**Background**

A builder of machine-tending and assembly cells picks up round parts, from outside or by a bore, and sets them down centred. It needs a three-jaw pneumatic parallel gripper on a yearly call-off of 1,000. Its finger sets and adapter plates already exist.

**Goals**

- Jaw travel of 6 mm each, in step, in 0.04 s; parts centred within 0.05 mm.
- Grip of 747 N in total at the jaw faces, closing, at 6 bar, and no less when opening; payload 3.8 kg held by friction.
- Guides that carry 1,500 N axially, 30 N m of tilt and 15 N m of twist over all three jaws.
- Ten million cycles with fingers up to 65 mm long, gripping either way.

**Constraints**

- Within 80 mm across closed, 95 mm open and 48 mm high; at most 500 g.
- Air at 2 to 7 bar, at most 16 cm³ of cylinder volume a stroke. Indoors, dry, light dust, -20 to +70 °C.
- Mounting: three M5 screws from above or 1/4-28 screws from below, on a 63 mm circle; two 4 mm dowels on the same circle, at right angles to one screw.
- Air: #10-32 side fittings, or two feeds through the adapter plate, 16 mm apart on a line 30 mm off the axis, opposite that screw.
- Fingers: two #8-32 screws 12 mm apart, a 10 mm male key and a 4 mm female key.
- Optional 4 mm plain inductive switches, one per jaw.
- Price to the buyer: at most €450.
- The maker has presses, sheet-metal work, grinders, moulding machines, machining centres and lathes, but no spark erosion. Foundries, forges, extruders, heat treaters and coaters are nearby.

# The design

**What the jaws must do**

1. **Loads per jaw.** The grip is 747 / 3 = 249 N. Axially each guide carries 1,500 / 3 = 500 N. The 30 N m tilt can put 30,000 / (1.5 × 24.3) = 823 N on one jaw. Twist puts 15,000 / (3 × 24.3) = 206 N sideways on each. A 65 mm finger adds 249 × 65 = 16 N m at the jaw's top, so the guides matter as much as the cylinder.

**One piston, three jaws**

2. **A central piston drives all jaws.** Three radial cylinders would each need 249 / 0.6 = 415 mm², a 23 mm bore. They would not move in step without a further linkage. One piston on the axis couples the jaws directly.

3. **A hooked wedge, not a plain cone.** A cone only pushes, so springs would have to supply the grip in the other direction. Three T-shaped hooks on one wedge push and pull the jaws through sloping T-slots.

4. **The slope is 48° to the jaw's path.** A 7 mm stroke gives 7 / tan 48° = 6.3 mm. Play in hook and guide costs 0.26 mm of stroke and leaves 6.07 mm. At 45° the grip reaches 747 N only up to a friction of about 0.10. Past 52° the stroke breaks the 16 cm³ limit. At 48° opening takes 1,963 mm² × 7 mm = 13.7 cm³.

**Force on each axis**

5. **The bore is 50 mm, with a 13.94 mm rod.**
   - Closing thrust at 6 bar is 1,811 mm² × 0.6 = 1,087 N; opening thrust is 1,178 N.
   - With 37 N assumed for seal drag and a friction of 0.10, the jaws close with (1,087 − 37) × (tan 42.3° − 0.10) = 850 N. They open with 924 N.
   - A 45 mm bore would give about 670 N, too little.
   - A 54 mm bore, with the same plug seat around it, would break into the 1/4-28 mounting threads. At 50 mm, 1.7 mm remains between those threads and the plug's seal groove.

6. **Speed sets the passages.** Filling 13.7 cm³ to 6 bar in 0.04 s takes about 2.4 l/s of free air. A 2 mm passage passes roughly 3 l/s at that pressure; 1.5 mm would not do.

**Fitting it under 48 mm**

7. **The parts nest.** A 20 mm boss under the dividing wall lengthens the rod's hole to 7.7 mm, including its seal. The piston is dished 4.8 mm deep round it. A flat-topped piston would make the gripper 47.5 + 4.8 = 52.3 mm high. The plug is dished round the piston's hub in the same way.

8. **The stops spare the retaining ring.** Closed, the wedge's arms land on the channel floors at z = 24, with the piston still 0.5 mm off the plug. Open, the piston lands on the boss, and the wedge stays 0.2 mm under the cover. The ring carries only air load: 2,043 mm² × 0.7 = 1.4 kN at 7 bar.

**One body for cylinder and guides**

9. **Aluminium 6061-T6, in one piece.** A separate cylinder would add a sealed, screwed joint. In steel the body alone would break the 500 g limit. The bore is cut straight into the body, without a liner, which serves the price. So does bar stock: a casting would need tooling, and bore, guides and ports would still be machined.

10. **T-slot guides.** Each is 18 × 7 mm under lips 9 mm thick, with 0.08 mm of play before the hard coat. Lips of 5 mm are estimated to pass their fatigue limit at the roots when gripping inside at 6 bar with fingers over about 18 mm. At 9 mm the stress there falls by (9 / 5)² = 3.2 times at most, and the height is used up. The cover lies 4 mm below the body's top, close over the jaws' noses. With the jaw open, 15.6 mm of full-width flange stays in the guide. The 500 N axial load then bears on 2 × 2.86 × 15.6 = 89 mm², or 6 MPa.

11. **Scallops for the mounting screws.** Their floors lie 16 mm below the top, so the screw heads sit clear of the fingers. The holes stand 5.1 mm from the scallop walls, room for an M5 cap head of 8.5 mm.

**Wear parts**

12. **Jaws in tool steel O1**, hardened and ground on guide and key faces. No wheel reaches under the lips of the sloping T-slot, so it is milled to size before hardening. The hook gets 0.12 mm of play to allow for distortion.

13. **Wedge and rod in one piece of 16MnCr5**, case-hardened. The hook's faces are open to a plain grinding wheel.

14. **Piston in hard-anodised 6061-T6** on a PTFE wear band, with an X-ring. If one jaw takes all the thrust, the rod's guide sees about 11 MPa and the band 8 MPa; both are estimates still to be tested. The M5 piston screw carries 1,268 N at 7 bar, or 1,268 / 14.2 = 89 MPa, besides its preload; its fatigue life is still to be calculated.

**Air, switches and bought parts**

15. **Air.** The side ports lie 15° to each side of the mounting hole opposite the adapter-plate feeds. Above the feeds, the port threads would run into them. M3 set screws plug the feeds when unused.

16. **Switches.** There is no wiring inside. Each switch hole has a slot for its lead and a nylon-tipped set screw.

17. **Bought:** nitrile seals, which suit -20 to +70 °C, wear strip, spiral ring, screws, plugs and label.

**Making, at 1,000 a year**

- Body: turned from bar, drilled, finish-bored, milled; hard anodised, bore polished.
- Jaws: milled from flat bar, hardened, ground, blackened.
- Wedge: turned, arms and hooks milled, case-hardened, rod and hooks ground.
- Piston and plug: turned and anodised, each with its sealing diameters in one chucking.
- Cover: laser-cut from 1.5 mm stainless 304, countersunk.

**Assembly and service**

1. Grease the rod seal and seat it in the boss.
2. Slide in the three jaws and leave each 11 mm out from closed.
3. Lower the wedge. Its hooks drop into the T-slots and draw the jaws home.
4. Fit the joint seal, then the piston with X-ring and band; tighten its screw.
5. Fit the plug's seal, the plug and the retaining ring.
6. Fit plugs and switch screws, then cover and label.

For new piston, plug and joint seals, take out the ring and plug from below; the piston follows once its screw is out. The rod seal also needs the cover off and the wedge lifted out.

**Check against the brief**

| Target | Verdict |
|---|---|
| 6 mm per jaw | 6.07 mm after play at nominal sizes; to be tested, as tolerances can use up 0.07 mm; their sum must be worked out first |
| 0.04 s | To be tested; at the start the piston's rim covers most of the opening passage; the flow past it must be worked out, and the rim relieved if it chokes |
| Centring 0.05 mm | To be tested; hook and guide play both act on it, and their effect at the fingertips has yet to be calculated |
| 747 N each way | To be tested: 850 N closing and 924 N opening calculated, without the extra guide friction from tilting, which has to be added |
| 3.8 kg | To be tested: at a finger friction of 0.10, 747 N holds 75 N against a weight of 37 N |
| 1,500 N, 30 N m, 15 N m | To be tested: tilt puts 823 / 89 = 9 MPa on an open jaw's guide on average; edge pressure and lip stress still have to be calculated |
| Ten million cycles | To be tested gripping outside; missed, by estimate, gripping inside with 65 mm fingers: at 6 bar the limit is about 58 mm at most |
| 80 / 95 / 48 mm | Met: 72.1 / 84.1 / 47.5 mm, over the corners of the open jaws, without the longer guides |
| 500 g | Met: 480 g by design, without the longer guides |
| 16 cm³ a stroke | Met: 13.7 cm³ |
| 2 to 7 bar, -20 to +70 °C | To be tested |
| Mounting, air, finger and switch interfaces | Met: 5.5 mm holes with 1/4-28 threads and two 4 mm dowel holes on the 63 mm circle; #10-32 ports; feeds 16 mm apart, 30 mm off the axis; #8-32 threads 12 mm apart, keys of 10 and 4 mm; 4.2 mm switch holes. Switches, their targets, O-rings for the feeds and plugs for the side ports are not included |
| €450 | Not costed; the linerless bore and bar stock serve it, but a costing must precede release |

Weak spots:

- **Lip roots.** Gripping inside a bore, 65 mm fingers at 7 bar load the roots of the guide lips about 65 / 18 × 7 / 6 = 4.2 times as hard as 18 mm fingers at 6 bar, the estimated limit of 5 mm lips. The 9 mm lips make up for 3.2 times at most, which at 6 bar allows fingers of about 18 × 3.2 = 58 mm. The open jaw has 15.6 mm of full-width guidance, against 21.8 mm closed. A cracked lip can let go of jaw and part, so before release the guides must become longer, until they pass a test of ten million cycles gripping inside at 7 bar with 65 mm fingers. How long, and where to save the mass for it, has to be worked out, as only 20 g are left. The model doesn't have the longer guides yet.
- **Dust.** The guides have no wipers. Their wear in light dust has to be tested before release; if it is too high, wipers must be added, which the model lacks.
- **Loss of air.** The wedge does not lock, so a check valve in the supply must hold the grip. It isn't included; the buyer has to be asked to fit one.
- **Assembly.** The jaws must stand within about 1 mm of their 11 mm setting for the hooks to enter.

design.py (build123d, millimetres) builds the pieces and their assembly, and ends with product, the parts list, where each made piece names the folder of its shop programs. Its other words: bodies: what moves as one, the first standing still; joins: how the copies of a body hold; joints: a tree, each at 0 in the pose drawn; flexible: thin and springy; stops: copies that meet at the end of a range; couples: gears, screws, belts and cables; order: each copy with the way it comes from, and how far; show: about six seconds of the product at work; yearly: how many are made in a year; spec: the ratings, loads, sizes and flows of such a product; aside: pushed off its place meanwhile; drives: what moves each axis; tools: tool points with their payload.

FILE: design.py
"""Three-jaw pneumatic centring gripper: one piston drives three jaws through a hooked wedge."""
import math

from build123d import *


JAW_ANGLES = (90, 210, 330)
SCALLOP_ANGLES = (30, 150, 270)
RATED_TRAVEL = 6  # of each jaw
STROKE = 7  # of the piston: 0.3 of it takes up the play in hooks and guides
RAMP_ANGLE = 48  # between each hook and its jaw's path
SLOPE = math.tan(math.radians(RAMP_ANGLE))
JAW_TRAVEL = STROKE / SLOPE
EDGE = 0.3  # broken edges and small lead-ins
BLEND = 0.5  # at the foot of scallops, spot faces and the rod's boss
LEAD_ANGLE = 30  # of the lead-ins that a seal passes
LEAD_RUN = 1 / math.tan(math.radians(LEAD_ANGLE))
POINT_ANGLE = 140  # of the blind holes' floors

# Threads: major diameter, pitch, core hole
M3 = (3, 0.5, 2.5)
M5 = (5, 0.8, 4.2)
UNC_8 = (4.17, 25.4 / 32, 3.4)  # #8-32 UNC
UNF_10 = (4.83, 25.4 / 32, 4.0)  # #10-32 UNF
UNF_QUARTER = (6.35, 25.4 / 28, 5.5)  # 1/4-28 UNF

# Body, outside
BODY_D = 72
BODY_H = 44  # leaves lips 9 thick over the jaw guides
BODY_CHAMFER = 0.4
SCALLOP_R = 55
SCALLOP_AT = 26.4  # from the axis to its wall
SCALLOP_FLOOR = 28
MOUNT_PCD = 63  # clearance holes for #10 or M5 screws
MOUNT_MOUTH = 5.9
REAR_THREAD = 12  # depth of the 1/4-28 threads in the base
REAR_MOUTH = 6.7
DOWEL_D = 4  # H7, for ISO 8734 pins
DOWEL_DEPTH = 6
DOWEL_CORE = 3.8
DOWEL_DRILLED = 7
DOWEL_ANGLES = (0, 180)

# Jaw guides
NECK_SLOT = 11.6
GUIDE_W = 18
GUIDE_H = 7
GUIDE_FLOOR = 28
GUIDE_END = 12.5  # the full width ends this far from the axis
GUIDE_END_R = 8
GUIDE_PLAY = 0.08  # before the hard coat
CHANNEL_W = 9.5  # room for the wedge's arms and the switch targets
CHANNEL_FLOOR = 24  # the wedge's arms land on it when the jaws close empty

# Seats for 4 mm plain inductive switches; a set screw locks each, along the tangent from the back of the body
SWITCH_D = 4.2
SWITCH_AT = 31
LEAD_SLOT_W = 4
LEAD_SLOT_H = 11
LOCK_Z = 16
LOCK_TURNS = (90, -90, 90)  # from each jaw's direction to its screw's
LOCK_THREAD = 13.5  # from the switch's axis to the notch that the thread starts in
LOCK_NOTCH = 4
LOCK_AT = 2.3  # from the switch's axis to the screw's tip, as delivered
LOCK_SCREW_L = 8  # M3 with a nylon tip, which does not dent the switch
LOCK_SCREW_SOCKET = 1.8
LOCK_TIP_D = 1.5
LOCK_TIP_OUT = 0.75
LOCK_TIP_IN = 0.8

# Air ports, #10-32 UNF: angle round the body, height
OPEN_PORT = (255, 7.5)
CLOSE_PORT = (285, 21)
SPOT_D = 10
SPOT_DEPTH = 1.2
PORT_MOUTH = 5.5
PORT_THREAD = 5
PORT_DRILLED = 6.3
PASSAGE_D = 2
PASSAGE_PAST = 1  # the opening passages run so far into the bore
CLOSE_RAISED = 0.7  # the closing passages lie so far above their port's axis, clear of the piston's seal
CLOSE_END = 21  # they run on to this radius, as open grooves in the dividing wall

# Manifold ports in the base, with seats for O-rings 4 x 1.5: opposite the side ports, each with a cross hole of its own into the bore
MANIFOLD_SPAN = 16
MANIFOLD_AT = 30
MANIFOLD_SEAT_D = 7
MANIFOLD_SEAT_DEPTH = 1.2
MANIFOLD_THREAD = 4
MANIFOLD_SHORT = 0.3  # each hole's full diameter ends this far under its cross hole's axis
CROSS_FACE = 34.6  # the cross holes' spot faces
CROSS_SPOT_D = 3.5
CROSS_DRILLED = 5
SET_SCREW_L = 3  # ISO 4026 M3
SET_SCREW_KEY = 1.5
SET_SCREW_SOCKET = 1.2
SET_SCREW_SUNK = 0.1

# Spiral retaining ring for a 51 bore, light series: it carries only the air on the plug, 1.4 kN at 7 bar
RING_T = 0.8
RING_B = 4
RING_GAP = 3
RING_NOTCH_R = 1.5  # to prise it out
RING_EDGE_R = 0.2
RING_GROOVE_D = 52.2
RING_GROOVE_W = 1
RING_ROOT_R = 0.1
RING_Z = 2  # the ring asks for an edge of three times its groove's depth, 1.8

# Bore plug; its O-ring lies in the body, so that its rim bears on the ring at full thickness
SEAT_D = 51
SEAT_GROOVE_D = 53.3
SEAT_LAND = 0.8  # between the two grooves
PLUG_PLAY = 0.1
PLUG_T = 3.6
PLUG_CONE = 0.8  # leads it through its seal, and stops it 0.3 deeper while the ring is fitted
PLUG_HUB_D = 42  # at its root
PLUG_HUB_H = 2.4
CORD = 1.5  # of all three O-rings
CORD_GROOVE_W = 2
PLUG_Z = RING_Z + RING_T
PLUG_SEAL_Z = RING_Z + RING_GROOVE_W + SEAT_LAND + CORD_GROOVE_W / 2
SEAT_Z = PLUG_SEAL_Z + CORD_GROOVE_W / 2

# Cylinder and piston: the piston is dished round the rod's boss, and the plug round the piston's hub
BORE_D = 50
BOSS_D = 20  # under the dividing wall: it guides the rod, and the piston lands on it when the jaws are open
BOSS_ROOM = 1
PISTON_PLAY = 0.4  # only the wear band and the seal touch the bore
PISTON_HUB_D = 22
PISTON_HUB_H = 6
PISTON_GAP_UNDER = 0.5  # it never touches the plug, and air reaches the whole face at each end of the stroke
PISTON_GAP_OVER = 0.3
PISTON_LAND = 0.8  # outside band and seal
PISTON_RIB = 0.7  # between them
PISTON_GROOVE_D = 46.6
PISTON_GROOVE_W = 2.4
X_RING_CORD = 2
X_RING_LOBE = 0.9
X_RING_CORE = 1.5
BAND_GROOVE_W = 2.5  # for guide strip 2.5 x 1.55
BAND_T = 1.55
BAND_PLAY = 0.08  # in the bore, before the hard coats on bore and groove
BAND_W = 2.4
BAND_GAP = 2
PILOT_DEPTH = 2  # the rod's seat in the piston
PISTON_HOLE = 5.5
PISTON_SCREW_L = 12  # ISO 10642 M5
PISTON_SCREW_HEAD = 11.2
PISTON_SCREW_KEY = 3
PISTON_SCREW_SOCKET = 2.1
PISTON_SCREW_TIP = 0.5
PISTON_SCREW_SUNK = 0.2
PISTON_Z = PLUG_Z + PISTON_GAP_UNDER
PLUG_DISH_D = PISTON_HUB_D + 2 * PISTON_GAP_UNDER
BAND_GROOVE_D = BORE_D - BAND_PLAY - 2 * BAND_T
BAND_Z = PLUG_T + PISTON_LAND + BAND_GROOVE_W / 2
PISTON_GROOVE_Z = BAND_Z + BAND_GROOVE_W / 2 + PISTON_RIB + PISTON_GROOVE_W / 2
PISTON_H = PISTON_GROOVE_Z + PISTON_GROOVE_W / 2 + PISTON_LAND
BOSS_Z = PISTON_Z + PISTON_HUB_H + STROKE
WALL_Z = PISTON_Z + PISTON_H + STROKE + PISTON_GAP_OVER

# Wedge and rod
ROD_HOLE = 14
ROD_PLAY = 0.06
ROD_GROOVE_D = 16.4
ROD_LAND = 1.1  # under its seal; the guide is all that lies above
ROD_LEAD = 0.5
ROD_RELIEF_D = 13.2  # run-out for the grinding wheel
ROD_RELIEF_W = 0.9
ROD_THREAD = 9.5
ROD_DRILLED = 10.8
JOINT_SEAL_D = 6
JOINT_SEAT_D = 9.1
JOINT_SEAT_DEPTH = 1.15
HEAD_H = 7.3
HEAD_D = 38  # leaves each hook a toe a third as long as the mouth that it drops into
HEAD_ROOT_R = 3.5  # between the arms
HEAD_STEP = 0.3  # the arms' flanks run this far on into the rod
HOOK_W = 7.2
HOOK_T = 3
HOOK_WEB = 4
HOOK_PLAY = 0.12  # room for the quench, since the jaw's T-slot is milled to size
HOOK_LEAD = 0.5  # chamfers on the hook's toe and round the T-slot's mouth
HOOK_ROOM = 0.4  # beside web and hook, and under the lips
LIP_T = 3  # the jaw's lips behind the hook
RAMP_AT = 18  # closed, the ramp crosses the guide's floor this far from the axis
ROD_D = ROD_HOLE - ROD_PLAY
WEDGE_Z = PISTON_Z + PISTON_HUB_H - PILOT_DEPTH
ROD_L = CHANNEL_FLOOR - WEDGE_Z
ROD_SEAL_Z = BOSS_Z + ROD_LAND + CORD_GROOVE_W / 2

# Jaw: its origin lies on the sole, under the keyway
JAW_AT = 24.3  # from the axis, closed
JAW_L = 21
JAW_W = 10  # male key for the finger
JAW_H = 19.5
KEY_W = 4  # female key for the finger
KEY_DEPTH = 2
FINGER_PITCH = 12  # #8-32 UNC
FINGER_MOUTH = 4.8
FINGER_THREAD = 6.5
FINGER_DRILLED = 7.8
NOSE_L = 8.6  # runs under the cover, and carries the lips on until the T-slot opens upward
NOSE_H = 10.2
NOSE_ANGLE = 27
NOSE_ROOT_R = 0.5
LIP_SUNK = 1  # the lips end so far under the mouth, which centres the hook before it meets them
NECK_ROOT_R = 0.75
TARGET_Z = 3  # #10-32 UNF, for the switch target's screws
TARGET_MOUTH = 5.7
TARGET_SLOT = 3.2
TARGET_SLOT_L = 9
TARGET_THREAD = 10
TARGET_DRILLED = 11.5
FLANGE_W = GUIDE_W - GUIDE_PLAY
FLANGE_H = GUIDE_H - GUIDE_PLAY
NOSE_X = -JAW_L / 2 - NOSE_L
JAW_Z = GUIDE_FLOOR + GUIDE_PLAY / 2

# Cover and its screws, DIN 965 M3
COVER_D = 26
COVER_FLAT = 12.5  # from the axis, facing each jaw
COVER_T = 1.5
COVER_SUNK = 4  # under the body's top, close over the jaws' noses
COVER_RECESS_D = 26.5
COVER_PCD = 18.6
COVER_HOLE = 3.6
COVER_THREAD = 7.2
COVER_DRILLED = 8.2
COVER_SCREW_L = 8
COVER_SCREW_HEAD = 5.6
COVER_SCREW_RIM = 0.3
CROSS_L = 3
CROSS_W = 0.6
CROSS_DEPTH = 1.8
CROSS_TAPER = 20
CROSS_TURNS = (10, 50, 20)  # as the three screws come tight
COVER_Z = BODY_H - COVER_SUNK - COVER_T

# Label, left blank
LABEL_L = 25.4
LABEL_H = 12.7
LABEL_T = 0.1
LABEL_R = 0.8
LABEL_ANGLE = 301
LABEL_Z = 8.7

UP = (Align.CENTER, Align.CENTER, Align.MIN)
DOWN = (Align.CENTER, Align.CENTER, Align.MAX)
OUTWARD = (Align.MIN, Align.CENTER)


def polar(radius, angle, z=0):
    return (radius * math.cos(math.radians(angle)), radius * math.sin(math.radians(angle)), z)


def point_length(d):
    return d / 2 / math.tan(math.radians(POINT_ANGLE / 2))


def facing_out(radius, angle, z):
    """A plane that looks away from the body's axis, with its x pointing up."""
    return Plane(polar(radius, angle, z), x_dir=(0, 0, 1), z_dir=polar(1, angle))


def facing_down(x, y, z):
    return Plane((x, y, z), x_dir=(1, 0, 0), z_dir=(0, 0, -1))


def ramp(x, z):
    """The hook's outer face through x, z: it looks up and out, and its x runs down the slope."""
    a = math.radians(RAMP_ANGLE)
    return Plane((x, 0, z), x_dir=(math.cos(a), 0, -math.sin(a)), z_dir=(math.sin(a), 0, math.cos(a)))


JAW_RAMP = ramp(RAMP_AT - JAW_AT, GUIDE_FLOOR - JAW_Z)
WEDGE_RAMP = ramp(RAMP_AT, GUIDE_FLOOR - WEDGE_Z)
MOUTH_X = JAW_RAMP.origin.X - (NOSE_H - HOOK_LEAD - JAW_RAMP.origin.Z) / SLOPE + HOOK_PLAY / 2 / JAW_RAMP.z_dir.X  # where the T-slot's floor meets its lead-in
PORT_FACE = BODY_D / 2 - SPOT_DEPTH
# Each side's passage: its height, and the radius at which it ends
OPEN_PASSAGE = (OPEN_PORT[1], BORE_D / 2 - PASSAGE_PAST)
CLOSE_PASSAGE = (CLOSE_PORT[1] + CLOSE_RAISED, CLOSE_END)
# Each manifold port: its x, and its cross hole's height and depth
MANIFOLD_PORTS = [(x, z, CROSS_FACE - math.sqrt(end ** 2 - x ** 2)) for x, (z, end) in ((-MANIFOLD_SPAN / 2, OPEN_PASSAGE), (MANIFOLD_SPAN / 2, CLOSE_PASSAGE))]
CROSS_PLANES = [Plane((x, CROSS_FACE, z), x_dir=(0, 0, 1), z_dir=(0, 1, 0)) for x, z, _ in MANIFOLD_PORTS]
LOCK_PLANES = [Plane(polar(SWITCH_AT, a, LOCK_Z), x_dir=(0, 0, 1), z_dir=polar(1, a + turn)) for a, turn in zip(JAW_ANGLES, LOCK_TURNS)]


def drill(d, depth):
    """A blind hole down from each current location, with its pointed floor."""
    Cylinder(d / 2, depth, align=DOWN, mode=Mode.SUBTRACT)
    with Locations((0, 0, -depth)):
        Cone(0, d / 2, point_length(d), align=DOWN, mode=Mode.SUBTRACT)


def countersink(mouth, d):
    Cone(d / 2, mouth / 2, (mouth - d) / 2, align=DOWN, mode=Mode.SUBTRACT)


def tap(thread, depth, mouth=None):
    Cylinder(thread[0] / 2, depth, align=DOWN, mode=Mode.SUBTRACT)
    if mouth:
        countersink(mouth, thread[0])


def section(points):
    """Half a turned piece's section, from (radius, z) corners."""
    with BuildSketch(Plane.XZ) as half:
        with BuildLine():
            Polyline(*points, close=True)
        make_face()
    return half.sketch


def circles(part, radius):
    return part.edges().filter_by(GeomType.CIRCLE).filter_by(lambda e: math.isclose(e.radius, radius, abs_tol=1e-4))


def make_body():
    r, seat, bore, rod, boss = BODY_D / 2, SEAT_D / 2, BORE_D / 2, ROD_HOLE / 2, BOSS_D / 2
    with BuildPart() as body:
        # Turned: cover recess, rod guide and its boss, bore and plug seat
        revolve(section([
            (seat + EDGE, 0), (r - BODY_CHAMFER, 0), (r, BODY_CHAMFER), (r, BODY_H - BODY_CHAMFER), (r - BODY_CHAMFER, BODY_H),
            (COVER_RECESS_D / 2, BODY_H), (COVER_RECESS_D / 2, COVER_Z), (rod + EDGE, COVER_Z), (rod, COVER_Z - EDGE),
            (rod, BOSS_Z + EDGE), (rod + EDGE, BOSS_Z), (boss, BOSS_Z), (boss, WALL_Z), (bore, WALL_Z),
            (bore, SEAT_Z + (seat - bore) * LEAD_RUN), (seat, SEAT_Z), (seat, EDGE * LEAD_RUN)]), Axis.Z)
        fillet(circles(body, boss).sort_by(Axis.Z)[-1], BLEND)

        # Grooves for the retaining ring, the plug's seal and the rod's seal
        with Locations((0, 0, RING_Z)):
            Cylinder(RING_GROOVE_D / 2, RING_GROOVE_W, align=UP, mode=Mode.SUBTRACT)
        fillet(circles(body, RING_GROOVE_D / 2), RING_ROOT_R)
        for d, z in ((SEAT_GROOVE_D, PLUG_SEAL_Z), (ROD_GROOVE_D, ROD_SEAL_Z)):
            with Locations((0, 0, z)):
                Cylinder(d / 2, CORD_GROOVE_W, mode=Mode.SUBTRACT)

        # Scallops, with the mounting holes in their floors
        with Locations(*[polar(SCALLOP_AT + SCALLOP_R, a, BODY_H) for a in SCALLOP_ANGLES]):
            Cylinder(SCALLOP_R, BODY_H - SCALLOP_FLOOR, align=DOWN, mode=Mode.SUBTRACT)
            countersink(2 * (SCALLOP_R + EDGE), 2 * SCALLOP_R)
        fillet(circles(body, SCALLOP_R).group_by(Axis.Z)[0], BLEND)
        with Locations(*[polar(MOUNT_PCD / 2, a, SCALLOP_FLOOR) for a in SCALLOP_ANGLES]):
            Cylinder(UNF_QUARTER[2] / 2, SCALLOP_FLOOR, align=DOWN, mode=Mode.SUBTRACT)
            countersink(MOUNT_MOUTH, UNF_QUARTER[2])

        # Jaw guides: neck, T-slot and the channel under it
        for width, floor in ((NECK_SLOT, GUIDE_FLOOR), (CHANNEL_W, CHANNEL_FLOOR)):
            with BuildSketch(Plane.XY.offset(floor)):
                with PolarLocations(0, 3, JAW_ANGLES[0]):
                    Rectangle(BODY_D, width, align=OUTWARD)
            extrude(amount=BODY_H - floor, mode=Mode.SUBTRACT)
        with BuildSketch(Plane.XY.offset(GUIDE_FLOOR)):
            with PolarLocations(GUIDE_END - GUIDE_END_R, 3, JAW_ANGLES[0]):
                RectangleRounded(BODY_D, GUIDE_W, GUIDE_END_R, align=OUTWARD)
        extrude(amount=GUIDE_H, mode=Mode.SUBTRACT)

        # Threads for the cover
        with Locations(*[polar(COVER_PCD / 2, a, COVER_Z) for a in SCALLOP_ANGLES]):
            drill(M3[2], COVER_DRILLED)
            tap(M3, COVER_THREAD)

        # Switch holes, the slots for their leads and the threads for their set screws
        with Locations(*[polar(SWITCH_AT, a) for a in JAW_ANGLES]):
            Cylinder(SWITCH_D / 2, CHANNEL_FLOOR, align=UP, mode=Mode.SUBTRACT)
        with BuildSketch(*[facing_out(SWITCH_AT, a, 0) for a in JAW_ANGLES]):
            SlotOverall(2 * LEAD_SLOT_H, LEAD_SLOT_W)
        extrude(amount=r - SWITCH_AT, mode=Mode.SUBTRACT)
        for plane, turn in zip(LOCK_PLANES, LOCK_TURNS):
            with BuildSketch(plane.offset(LOCK_THREAD)):
                SlotCenterPoint((0, math.copysign(LOCK_NOTCH, turn)), (0, 0), LOCK_NOTCH)
            extrude(amount=r, mode=Mode.SUBTRACT)
            with Locations(plane.offset(LOCK_THREAD)):
                tap(M3, LOCK_THREAD)

        # Side ports and their passages
        with Locations(*[facing_out(PORT_FACE, *port) for port in (OPEN_PORT, CLOSE_PORT)]):
            Cylinder(SPOT_D / 2, 2 * SPOT_DEPTH, align=UP, mode=Mode.SUBTRACT)
            fillet(circles(body, SPOT_D / 2), BLEND)
            Cylinder(UNF_10[2] / 2, PORT_DRILLED, align=DOWN, mode=Mode.SUBTRACT)
            tap(UNF_10, PORT_THREAD, PORT_MOUTH)
        for (angle, _), (z, end) in ((OPEN_PORT, OPEN_PASSAGE), (CLOSE_PORT, CLOSE_PASSAGE)):
            with Locations(facing_out(PORT_FACE, angle, z)):
                drill(PASSAGE_D, PORT_FACE - end)

        # Manifold ports, and their cross holes with a thread for a plug
        for (x, z, depth), plane in zip(MANIFOLD_PORTS, CROSS_PLANES):
            with Locations(facing_down(x, MANIFOLD_AT, MANIFOLD_SEAT_DEPTH)):
                Cylinder(MANIFOLD_SEAT_D / 2, MANIFOLD_SEAT_DEPTH, align=UP, mode=Mode.SUBTRACT)
                drill(M3[2], z - MANIFOLD_SHORT - MANIFOLD_SEAT_DEPTH)
                tap(M3, MANIFOLD_THREAD)
            with Locations(plane):
                Cylinder(CROSS_SPOT_D / 2, SPOT_DEPTH, align=UP, mode=Mode.SUBTRACT)
                drill(M3[2], CROSS_DRILLED)
                drill(PASSAGE_D, depth)
                tap(M3, MANIFOLD_THREAD)

        # Base: rear threads and dowel holes
        with Locations(*[facing_down(*polar(MOUNT_PCD / 2, a)) for a in SCALLOP_ANGLES]):
            tap(UNF_QUARTER, REAR_THREAD, REAR_MOUTH)
        with Locations(*[facing_down(*polar(MOUNT_PCD / 2, a)) for a in DOWEL_ANGLES]):
            drill(DOWEL_CORE, DOWEL_DRILLED)
            Cylinder(DOWEL_D / 2, DOWEL_DEPTH, align=DOWN, mode=Mode.SUBTRACT)
            countersink(DOWEL_D + 2 * EDGE, DOWEL_D)
    return body.part


def flange_outline(grow=0):
    """The jaw's flange from above: its tapered nose leads it into the guide."""
    half, end = FLANGE_W / 2 + grow, JAW_L / 2
    shoulder = NOSE_X + (half - JAW_W / 2) / math.tan(math.radians(NOSE_ANGLE))
    return [(end, -half), (end, half), (shoulder, half), (NOSE_X, JAW_W / 2), (NOSE_X, -JAW_W / 2), (shoulder, -half)]


def make_jaw():
    with BuildPart() as jaw:
        # T-section, tapered and stepped at the nose
        with BuildSketch(Plane.YZ.offset(NOSE_X)) as tee:
            Rectangle(FLANGE_W, FLANGE_H, align=UP[1:])
            Rectangle(JAW_W, JAW_H, align=UP[1:])
            fillet(tee.vertices().sort_by_distance((0, FLANGE_H, 0))[:2], NECK_ROOT_R)
            chamfer(tee.vertices().filter_by(lambda v: abs(v.X) > FLANGE_W / 2 - EDGE), EDGE)
        extrude(amount=NOSE_L + JAW_L)
        with BuildSketch():
            Polygon(*flange_outline(), align=None)
        extrude(amount=JAW_H, mode=Mode.INTERSECT)
        with BuildSketch(Plane.XZ):
            with Locations((-JAW_L / 2, NOSE_H)):
                RectangleRounded(JAW_L, JAW_H, NOSE_ROOT_R, align=(Align.MAX, Align.MIN))
        extrude(amount=JAW_W, both=True, mode=Mode.SUBTRACT)

        # Finger face: two pads, a keyway and two threads
        with Locations((0, 0, JAW_H)):
            Box(KEY_W, JAW_W, KEY_DEPTH, align=DOWN, mode=Mode.SUBTRACT)
        chamfer(jaw.edges().group_by(Axis.Z)[-1], EDGE)
        with Locations((-FINGER_PITCH / 2, 0, JAW_H), (FINGER_PITCH / 2, 0, JAW_H)):
            drill(UNC_8[2], FINGER_DRILLED)
            tap(UNC_8, FINGER_THREAD, FINGER_MOUTH)

        # Sloping T-slot for the wedge's hook
        # No wheel reaches under its lips and the shop has no EDM, so it is milled to size before hardening
        with Locations(JAW_RAMP.offset(HOOK_PLAY / 2)):
            Box(2 * JAW_L, HOOK_W + HOOK_ROOM, HOOK_T + HOOK_PLAY, align=DOWN, mode=Mode.SUBTRACT)
            Box(2 * JAW_L, HOOK_WEB + HOOK_ROOM, JAW_H, align=DOWN, mode=Mode.SUBTRACT)
        with Locations(JAW_RAMP.offset(-HOOK_T - LIP_T)):
            Box(2 * JAW_L, GUIDE_W, JAW_H, align=DOWN, mode=Mode.SUBTRACT)

        # Its mouth in the top of the nose: a lead-in on three sides, and the lips' tips cut down
        mouth_l, mouth_w = 2 * (MOUTH_X - NOSE_X), HOOK_W + HOOK_ROOM
        with BuildSketch(Plane.XY.offset(NOSE_H)):
            with Locations((NOSE_X, 0)):
                Rectangle(mouth_l + 2 * HOOK_LEAD, mouth_w + 2 * HOOK_LEAD)
        extrude(amount=-HOOK_LEAD, taper=45, mode=Mode.SUBTRACT)
        with Locations((NOSE_X, 0, NOSE_H)):
            Box(mouth_l / 2, mouth_w, LIP_SUNK, align=DOWN, mode=Mode.SUBTRACT)

        # Thread and slot for a switch target
        with Locations(facing_out(JAW_L / 2, 0, TARGET_Z)):
            drill(UNF_10[2], TARGET_DRILLED)
            tap(UNF_10, TARGET_THREAD, TARGET_MOUTH)
        with BuildSketch():
            with Locations((JAW_L / 2, 0)):
                SlotOverall(2 * TARGET_SLOT_L, TARGET_SLOT)
        extrude(amount=TARGET_Z, mode=Mode.SUBTRACT)
    return jaw.part


def make_wedge():
    rod, relief, top = ROD_D / 2, ROD_RELIEF_D / 2, ROD_L + HEAD_H
    with BuildPart() as wedge:
        # Turned: the rod, and a disc for the head
        revolve(section([
            (0, 0), (rod - ROD_LEAD, 0), (rod, ROD_LEAD * LEAD_RUN), (rod, ROD_L - ROD_RELIEF_W), (relief, ROD_L - ROD_RELIEF_W),
            (relief, ROD_L), (HEAD_D / 2 - HOOK_LEAD, ROD_L), (HEAD_D / 2, ROD_L + HOOK_LEAD), (HEAD_D / 2, top), (0, top)]), Axis.Z)

        # Three arms
        with BuildSketch(mode=Mode.PRIVATE) as arms:
            with PolarLocations(0, 3):
                Rectangle(HEAD_D, HOOK_W, align=OUTWARD)
            fillet(arms.vertices().sort_by_distance((0, 0, 0))[:3], HEAD_ROOT_R)
        with BuildSketch(Plane.XY.offset(ROD_L - HEAD_STEP)):
            Circle(HEAD_D)
            add(arms.sketch, mode=Mode.SUBTRACT)
        extrude(amount=HEAD_H + HEAD_STEP, mode=Mode.SUBTRACT)

        # Each ends in a sloping hook: its outer face, and a groove in each flank for the jaw's lips, open to a plain wheel
        groove = (HOOK_W - HOOK_WEB) / 2
        with PolarLocations(0, 3):
            with Locations(WEDGE_RAMP):
                Box(HEAD_D, 2 * HOOK_W, HEAD_H, align=UP, mode=Mode.SUBTRACT)
                with Locations(*[(0, side * (HOOK_WEB / 2 + groove), -HOOK_T) for side in (-1, 1)]):
                    Box(HEAD_D, 2 * groove, LIP_T + HOOK_ROOM, align=DOWN, mode=Mode.SUBTRACT)

        # The rod's end: seat for the joint seal, thread for the piston screw
        Cylinder(JOINT_SEAT_D / 2, JOINT_SEAT_DEPTH, align=UP, mode=Mode.SUBTRACT)
        with Locations(facing_down(0, 0, 0)):
            drill(M5[2], ROD_DRILLED)
            tap(M5, ROD_THREAD)
    return wedge.part


def make_piston():
    r, hub, dish = (BORE_D - PISTON_PLAY) / 2, PISTON_HUB_D / 2, (BOSS_D + BOSS_ROOM) / 2
    pilot, hole, sink, floor = ROD_HOLE / 2, PISTON_HOLE / 2, PISTON_SCREW_HEAD / 2 + PISTON_SCREW_SUNK, PISTON_HUB_H - PILOT_DEPTH
    with BuildPart() as piston:
        revolve(section([
            (sink, 0), (hub, 0), (hub + PLUG_T, PLUG_T), (r - EDGE, PLUG_T), (r, PLUG_T + EDGE), (r, PISTON_H - EDGE), (r - EDGE, PISTON_H),
            (dish + EDGE, PISTON_H), (dish, PISTON_H - EDGE), (dish, PISTON_HUB_H), (pilot + EDGE, PISTON_HUB_H), (pilot, PISTON_HUB_H - EDGE),
            (pilot, floor), (hole, floor), (hole, sink - hole)]), Axis.Z)

        # Grooves for the wear band and the X-ring
        with BuildSketch(Plane.XZ):
            for d, z, width in ((BAND_GROOVE_D, BAND_Z, BAND_GROOVE_W), (PISTON_GROOVE_D, PISTON_GROOVE_Z, PISTON_GROOVE_W)):
                with Locations((d / 2, z)):
                    Rectangle(X_RING_CORD, width, align=OUTWARD)
        revolve(axis=Axis.Z, mode=Mode.SUBTRACT)
    return piston.part


def make_bore_plug():
    r, hub, dish = (SEAT_D - PLUG_PLAY) / 2, PLUG_HUB_D / 2, PLUG_DISH_D / 2
    with BuildPart() as plug:
        revolve(section([
            (0, -PLUG_HUB_H), (hub - PLUG_HUB_H, -PLUG_HUB_H), (hub, 0), (r, 0), (r, PLUG_T - PLUG_CONE),
            (r - PLUG_CONE / LEAD_RUN, PLUG_T), (dish + PLUG_T, PLUG_T), (dish, 0), (0, 0)]), Axis.Z)
    return plug.part


def make_cover():
    with BuildPart() as cover:
        with BuildSketch():
            Circle(COVER_D / 2)
            with PolarLocations(COVER_FLAT, 3, JAW_ANGLES[0]):
                Rectangle(COVER_D, COVER_D, align=OUTWARD, mode=Mode.SUBTRACT)
        extrude(amount=COVER_T)
        with Locations(*[polar(COVER_PCD / 2, a, COVER_T) for a in SCALLOP_ANGLES]):
            CounterSinkHole(COVER_HOLE / 2, COVER_SCREW_HEAD / 2, counter_sink_angle=90)
    return cover.part


def make_cover_screw():
    head, shank = COVER_SCREW_HEAD / 2, M3[0] / 2
    with BuildPart() as screw:
        revolve(section([
            (0, 0), (head, 0), (head, -COVER_SCREW_RIM), (shank, shank - head - COVER_SCREW_RIM),
            (shank, EDGE - COVER_SCREW_L), (shank - EDGE, -COVER_SCREW_L), (0, -COVER_SCREW_L)]), Axis.Z)
        with BuildSketch(Plane.XZ, Plane.YZ):
            Polygon((-CROSS_L / 2, 0), (-CROSS_W, -CROSS_DEPTH), (CROSS_W, -CROSS_DEPTH), (CROSS_L / 2, 0), align=None)
        extrude(amount=CROSS_W / 2, both=True, mode=Mode.SUBTRACT)
        with BuildSketch():
            RegularPolygon(CROSS_L / 3, 4)
        extrude(amount=-CROSS_DEPTH / 2, taper=CROSS_TAPER, mode=Mode.SUBTRACT)
    return screw.part


def make_piston_screw():
    head, shank = PISTON_SCREW_HEAD / 2, M5[0] / 2
    with BuildPart() as screw:
        revolve(section([
            (0, 0), (head, 0), (shank, shank - head), (shank, PISTON_SCREW_TIP - PISTON_SCREW_L),
            (shank - PISTON_SCREW_TIP, -PISTON_SCREW_L), (0, -PISTON_SCREW_L)]), Axis.Z)
        with BuildSketch():
            RegularPolygon(PISTON_SCREW_KEY / 2, 6, major_radius=False)
        extrude(amount=-PISTON_SCREW_SOCKET, mode=Mode.SUBTRACT)
    return screw.part


def make_manifold_plug():
    with BuildPart() as screw:
        Cylinder(M3[0] / 2, SET_SCREW_L, align=DOWN)
        chamfer(screw.edges().sort_by(Axis.Z)[0], EDGE)
        with BuildSketch():
            RegularPolygon(SET_SCREW_KEY / 2, 6, major_radius=False)
        extrude(amount=-SET_SCREW_SOCKET, mode=Mode.SUBTRACT)
    return screw.part


def make_switch_screw():
    with BuildPart() as screw:
        with Locations((0, 0, LOCK_TIP_OUT)):
            Cylinder(M3[0] / 2, LOCK_SCREW_L - LOCK_TIP_OUT, align=UP)
            chamfer(screw.edges().filter_by(GeomType.CIRCLE), EDGE)
            Cylinder(LOCK_TIP_D / 2, LOCK_TIP_IN, align=UP, mode=Mode.SUBTRACT)
        with BuildSketch(Plane.XY.offset(LOCK_SCREW_L)):
            RegularPolygon(SET_SCREW_KEY / 2, 6, major_radius=False)
        extrude(amount=-LOCK_SCREW_SOCKET, mode=Mode.SUBTRACT)
    return screw.part


def make_switch_screw_tip():
    with BuildPart() as tip:
        Cylinder(LOCK_TIP_D / 2, LOCK_TIP_OUT + LOCK_TIP_IN, align=UP)
    return tip.part


def make_retaining_ring():
    """One turn of flat wire with round edges."""
    outer = RING_GROOVE_D / 2
    with BuildPart() as ring:
        with BuildSketch(Plane.XZ):
            with Locations((outer - RING_B / 2, RING_T / 2)):
                RectangleRounded(RING_B, RING_T, RING_EDGE_R)
        revolve(axis=Axis.Z, revolution_arc=360 - math.degrees(RING_GAP / outer))
        with Locations((outer, RING_GAP)):
            Cylinder(RING_NOTCH_R, RING_T, align=UP, mode=Mode.SUBTRACT)
    return ring.part


def make_wear_band():
    """Guide strip, cut to length and laid round the piston."""
    with BuildPart() as band:
        with BuildSketch(Plane.XZ):
            with Locations((BAND_GROOVE_D / 2, 0)):
                Rectangle(BAND_T, BAND_W, align=OUTWARD)
        revolve(axis=Axis.Z, revolution_arc=360 - math.degrees(2 * BAND_GAP / BORE_D))
    return band.part


def make_o_ring(bore):
    # Round as it is sold; its groove squeezes it by about a fifth
    with BuildPart() as ring:
        Torus((bore + CORD) / 2, CORD / 2)
    return ring.part


def make_piston_seal():
    """An X-ring, stretched into its groove: four lobes round a square core."""
    spacing = X_RING_CORD - X_RING_LOBE  # the section as it is sold; groove and bore squeeze it by a sixth
    with BuildPart() as ring:
        with BuildSketch(Plane.XZ):
            with Locations(((PISTON_GROOVE_D + BORE_D) / 4, 0)):
                Rectangle(X_RING_CORE, X_RING_CORE)
                with GridLocations(spacing, spacing, 2, 2):
                    Circle(X_RING_LOBE / 2)
        revolve(axis=Axis.Z)
    return ring.part


def make_label():
    r = BODY_D / 2
    with BuildPart() as label:
        with BuildSketch(Plane.YZ):
            RectangleRounded(2 * r * math.sin(LABEL_L / BODY_D), LABEL_H, LABEL_R)
        extrude(amount=BODY_D)
        Cylinder(r + LABEL_T, 2 * LABEL_H, mode=Mode.INTERSECT)
        Cylinder(r, 2 * LABEL_H, mode=Mode.SUBTRACT)
    return label.part


if __name__ == "__main__":
    jaw, cover_screw, manifold_plug = make_jaw(), make_cover_screw(), make_manifold_plug()
    switch_screw, switch_screw_tip = make_switch_screw(), make_switch_screw_tip()
    FLIP = Rot(180, 0, 0)
    assembly = Compound(children=[
        Location() * make_body(),  # Body-1
        *[Rot(0, 0, a) * Pos(JAW_AT, 0, JAW_Z) * jaw for a in JAW_ANGLES],  # Jaw
        Location((0, 0, WEDGE_Z), (0, 0, JAW_ANGLES[0])) * make_wedge(),  # Wedge-1
        Location((0, 0, PISTON_Z)) * make_piston(),  # Piston-1
        Location((0, 0, PISTON_Z + PISTON_SCREW_SUNK)) * FLIP * make_piston_screw(),  # Piston screw-1
        Location((0, 0, PISTON_Z + PISTON_GROOVE_Z)) * make_piston_seal(),  # Piston seal-1
        Location((0, 0, PISTON_Z + BAND_Z), (0, 0, SCALLOP_ANGLES[0])) * make_wear_band(),  # Wear band-1
        Location((0, 0, WEDGE_Z + JOINT_SEAT_DEPTH / 2)) * make_o_ring(JOINT_SEAL_D),  # Joint seal-1
        Location((0, 0, ROD_SEAL_Z)) * make_o_ring(ROD_HOLE),  # Rod seal-1
        Location((0, 0, PLUG_Z)) * make_bore_plug(),  # Bore plug-1
        Location((0, 0, PLUG_SEAL_Z)) * make_o_ring(SEAT_D),  # Plug seal-1
        Location((0, 0, RING_Z)) * make_retaining_ring(),  # Retaining ring-1
        *[Pos(x, MANIFOLD_AT, MANIFOLD_SEAT_DEPTH + SET_SCREW_SUNK) * FLIP * manifold_plug for x, _, _ in MANIFOLD_PORTS],  # Manifold plug
        *[plane.offset(-SET_SCREW_SUNK).location * manifold_plug for plane in CROSS_PLANES],  # Passage plug
        *[plane.offset(LOCK_AT).location * switch_screw for plane in LOCK_PLANES],  # Switch screw
        *[plane.offset(LOCK_AT).location * switch_screw_tip for plane in LOCK_PLANES],  # Switch screw tip
        Location((0, 0, COVER_Z)) * make_cover(),  # Cover-1
        *[Location(polar(COVER_PCD / 2, a, COVER_Z + COVER_T + COVER_SCREW_RIM), (0, 0, t)) * cover_screw for a, t in zip(SCALLOP_ANGLES, CROSS_TURNS)],  # Cover screw
        Location((0, 0, LABEL_Z), (0, 0, LABEL_ANGLE)) * make_label(),  # Label-1
    ])

# Supply: filtered air at 2 to 7 bar from a 5/2 valve outside the gripper, 13.7 cm3 to open and 12.7 to close. The lower
# port feeds the piston's full face and opens the jaws; the upper one feeds the rod side and closes them. It has no electric part.
# Bore, seals, hooks and guides are greased for life as they go together; the hard-coated bore and rod guide are polished first.
# With friction of 0.10 on hooks and guides the jaws close with 850 N at 6 bar, and they keep the rated 747 N up to 0.135.
# If one jaw takes the whole thrust, its side load bears on the rod's guide with 11 MPa and on the wear band with 8 MPa at most.
RATED_BAR, PEAK_BAR = 6, 7
STROKE_SECONDS = 0.04
BORE_AREA = math.pi / 4 * BORE_D ** 2
THRUST = round(BORE_AREA * RATED_BAR / 10)  # opening
CLOSING_THRUST = round((BORE_AREA - math.pi / 4 * ROD_D ** 2) * RATED_BAR / 10)  # each jaw takes a third
AXIAL_NEWTONS = 1500  # on all three guides
TILT_NEWTON_METRES, TWIST_NEWTON_METRES = 30, 15  # on all three guides, across the axis and about it
GRIP_NEWTONS = 747  # all three jaws, closing, at the rated pressure
JAWS = [(f"jaw {n}", f"Jaw-{n}", a) for n, a in enumerate(JAW_ANGLES, 1)]
HOOK_ENTRY = 11  # with the jaws so far out, give or take 1, the hooks drop into the T-slots from above
SWITCH_SCREW = "set screw with nylon tip M3 x 8, socket 1.5"


def thread(size, start, end, male=False):
    return {"male": male, "d": size[0], "pitch": size[1], "from": start, "to": end}


product = {
    "name": "Three-jaw pneumatic parallel gripper",
    "yearly": 1000,
    "pieces": {
        "Body": {"folder": "body", "material": "aluminium 6061-T6", "finish": "#34322f anodised aluminium"},
        "Jaw": {"folder": "jaw", "material": "tool steel O1", "finish": "blackened steel"},
        "Wedge": {"folder": "wedge", "material": "case-hardening steel 16MnCr5", "finish": "steel"},
        "Piston": {"folder": "piston", "material": "aluminium 6061-T6", "finish": "grey anodised aluminium"},
        "Bore plug": {"folder": "bore_plug", "material": "aluminium 6061-T6", "finish": "#34322f anodised aluminium"},
        "Cover": {"folder": "cover", "material": "stainless steel 304", "finish": "stainless steel"},
        "Cover screw": {"bought": "countersunk screw DIN 965 M3x8, cross recess H1, A2", "material": "stainless steel 304", "finish": "stainless steel", "grams": 0.5,
                        "threads": [thread(M3, [0, 0, (M3[0] - COVER_SCREW_HEAD) / 2 - COVER_SCREW_RIM], [0, 0, -COVER_SCREW_L], male=True)]},
        "Piston screw": {"bought": "ISO10642 M5x12"},
        "Manifold plug": {"bought": "ISO4026 M3x3"},
        "Passage plug": {"bought": "ISO4026 M3x3"},
        "Switch screw": {"bought": SWITCH_SCREW, "material": "steel, 45H", "finish": "black steel", "grams": 0.28,
                         "threads": [thread(M3, [0, 0, LOCK_TIP_OUT], [0, 0, LOCK_SCREW_L], male=True)]},
        "Switch screw tip": {"bought": SWITCH_SCREW, "material": "pa66", "finish": "white nylon", "grams": 0.003},
        "Retaining ring": {"bought": "spiral retaining ring for bore 51, light series, 4 x 0.8, groove 52.2 x 1", "material": "spring steel", "finish": "blackened spring steel", "grams": 3.6},
        "Wear band": {"bought": "piston guide strip 2.5 x 1.55, bronze-filled PTFE, cut for bore 50", "material": "PTFE", "finish": "brown plastic", "grams": 1.7, "flexible": True},
        "Piston seal": {"bought": "X-ring seal 46 x 2, NBR 70", "material": "rubber NBR", "finish": "black rubber", "grams": 0.6},
        "Rod seal": {"bought": "ORING 14x1.5", "material": "rubber NBR"},
        "Plug seal": {"bought": "ORING 51x1.5", "material": "rubber NBR"},
        "Joint seal": {"bought": "ORING 6x1.5", "material": "rubber NBR"},
        "Label": {"bought": "self-adhesive polyester label 25.4 x 12.7, blank", "material": "PET", "finish": "#c9c5ae plastic", "grams": 0.05},
    },
    "bodies": {
        "body": ["Body-1"],
        "piston": ["Piston-1", "Wedge-1", "Piston screw-1", "Piston seal-1", "Wear band-1", "Joint seal-1"],
        **{name: [copy] for name, copy, _ in JAWS},
    },
    "joins": [
        ["Label-1", "Body-1", "glue"],
        ["Retaining ring-1", "Body-1", "snap"],
        ["Piston screw-1", "Wedge-1", "glue"],
        *[[f"Cover screw-{n}", "Body-1", "glue"] for n in (1, 2, 3)],
        *[[f"{plug}-{n}", "Body-1", "glue"] for plug in ("Manifold plug", "Passage plug") for n in (1, 2)],
        *[[f"Switch screw-{n}", "Body-1", "glue"] for n in (1, 2, 3)],
        *[[f"Switch screw tip-{n}", f"Switch screw-{n}", "press"] for n in (1, 2, 3)],
    ],
    "joints": [
        {"name": "piston", "type": "slide", "on": "body", "moves": "piston", "at": [0, 0, WALL_Z], "axis": [0, 0, 1], "range": [0, STROKE]},
        *[{"name": name, "type": "slide", "on": "body", "moves": name, "at": polar(JAW_AT, a, GUIDE_FLOOR + GUIDE_H / 2), "axis": polar(1, a), "range": [0, JAW_TRAVEL]} for name, _, a in JAWS],
    ],
    "stops": [
        {"joint": "piston", "at": 0, "between": ["Wedge-1", "Body-1"]},
        {"joint": "piston", "at": STROKE, "between": ["Piston-1", "Body-1"]},
    ],
    # Each hook slides in its jaw's T-slot and drives it both ways; the jaw lags by the play, 0.2 mm a stroke
    "couples": [{"follows": name, "drive": "piston", "ratio": 1 / SLOPE, "between": [copy, "Wedge-1"]} for name, copy, _ in JAWS],
    # The cylinder is the body's own bore; these are its opening figures, and it closes with 8% less
    "drives": [{"joint": "piston", "by": ["Body-1", "Piston-1"], "rated": THRUST, "peak": round(BORE_AREA * PEAK_BAR / 10), "speed": STROKE / STROKE_SECONDS}],
    "tools": [{"on": "Jaw-1", "at": polar(JAW_AT, JAW_ANGLES[0], JAW_Z + JAW_H), "payload_kg": 3.8}],
    "order": [
        {"put": ["Body-1"]},
        {"put": ["Rod seal-1"], "from": [0, 0, -1], "travel": 25},
        *[{"put": [copy], "from": polar(1, a), "travel": 34} for _, copy, a in JAWS],
        # The jaws are drawn back and let go. One hand lowers the wedge: its rod enters the guide, the hooks drop into the
        # T-slots' mouths, land on the lips and draw all three jaws home, until the arms stop on the channels' floors
        {"put": ["Wedge-1"], "from": [0, 0, 1], "travel": 42, "aside": {copy: polar(HOOK_ENTRY, a) for _, copy, a in JAWS}},
        {"put": ["Joint seal-1"], "from": [0, 0, -1], "travel": 15},
        {"group": "sealed piston", "steps": [
            {"put": ["Piston-1"]},
            {"put": ["Piston seal-1"], "from": [0, 0, 1], "travel": 6},
            {"put": ["Wear band-1"], "from": [0, 0, -1], "travel": 8}]},
        {"put": ["@sealed piston"], "from": [0, 0, -1], "travel": 18},
        {"put": ["Piston screw-1"], "from": [0, 0, -1], "travel": 22},
        {"put": ["Plug seal-1"], "from": [0, 0, -1], "travel": 8},
        {"put": ["Bore plug-1"], "from": [0, 0, -1], "travel": 10},
        {"put": ["Retaining ring-1"], "from": [0, 0, -1], "travel": 6},
        {"put": ["Manifold plug-1", "Manifold plug-2"], "from": [0, 0, -1], "travel": 7},
        {"put": ["Passage plug-1", "Passage plug-2"], "from": [0, 1, 0], "travel": 7},
        *[{"put": [f"Switch screw-{n}", f"Switch screw tip-{n}"], "from": tuple(plane.z_dir), "travel": 22} for n, plane in enumerate(LOCK_PLANES, 1)],
        {"put": ["Cover-1"], "from": [0, 0, 1], "travel": 8},
        {"put": ["Cover screw-1", "Cover screw-2", "Cover screw-3"], "from": [0, 0, 1], "travel": 14},
        {"put": ["Label-1"], "from": polar(1, LABEL_ANGLE), "travel": 6},
    ],
    "show": [
        {"move": {"piston": STROKE}, "seconds": 1.5},
        {"move": {"piston": 0}, "seconds": 1.5},
        {"move": {"piston": STROKE}, "seconds": 1.5},
        {"move": {"piston": 0}, "seconds": 1.5},
    ],
    "spec": {
        "grams": 480,
        "size": [BODY_D, BODY_D, JAW_Z + JAW_H],
        "mates": [["Body-1", f"PCD {MOUNT_PCD}"], ["Body-1", "10-32"], ["Jaw-1", "8-32"]],
        "work": [{"drive": "piston", "by": "fluid", "out": name, "travel": RATED_TRAVEL, "newtons": GRIP_NEWTONS / 3, "rated": CLOSING_THRUST / 3} for name, _, _ in JAWS],
        "loads": [
            {"in": "Body-1", "bar": PEAK_BAR},
            *[{"on": copy, "newtons": GRIP_NEWTONS / 3, "way": polar(1, a), "at": polar(JAW_AT, a, JAW_Z + JAW_H)} for _, copy, a in JAWS],
            *[{"on": copy, "newtons": AXIAL_NEWTONS / 3, "way": [0, 0, 1], "at": polar(JAW_AT, a, JAW_Z + JAW_H)} for _, copy, a in JAWS],
            *[{"on": copy, "newtons": round(1000 * TWIST_NEWTON_METRES / (3 * JAW_AT)), "way": polar(1, a + 90), "at": polar(JAW_AT, a, JAW_Z + JAW_H)} for _, copy, a in JAWS],
            {"on": "Jaw-1", "newtons": round(1000 * TILT_NEWTON_METRES / (1.5 * JAW_AT)), "way": [0, 0, 1], "at": polar(JAW_AT, JAW_ANGLES[0], JAW_Z + JAW_H)},
        ],
        "flows": [
            {"of": "air", "bar": RATED_BAR, "in": polar(PORT_FACE - 1, *OPEN_PORT), "out": polar(CLOSE_END, OPEN_PORT[0], PLUG_Z + PLUG_T + PISTON_GAP_UNDER / 2)},
            {"of": "air", "bar": RATED_BAR, "in": polar(PORT_FACE - 1, *CLOSE_PORT), "out": polar(CLOSE_END, CLOSE_PORT[0], WALL_Z - STROKE / 2)},
            # From the manifold ports, behind the plugs that they are delivered with
            *[{"of": "air", "bar": RATED_BAR, "in": [x, MANIFOLD_AT, MANIFOLD_SEAT_DEPTH + MANIFOLD_THREAD], "out": [x, BORE_D / 3, z]}
              for (x, _, _), z in zip(MANIFOLD_PORTS, (PLUG_Z + PLUG_T + PISTON_GAP_UNDER / 2, WALL_Z - STROKE / 2))],
        ],
    },
}
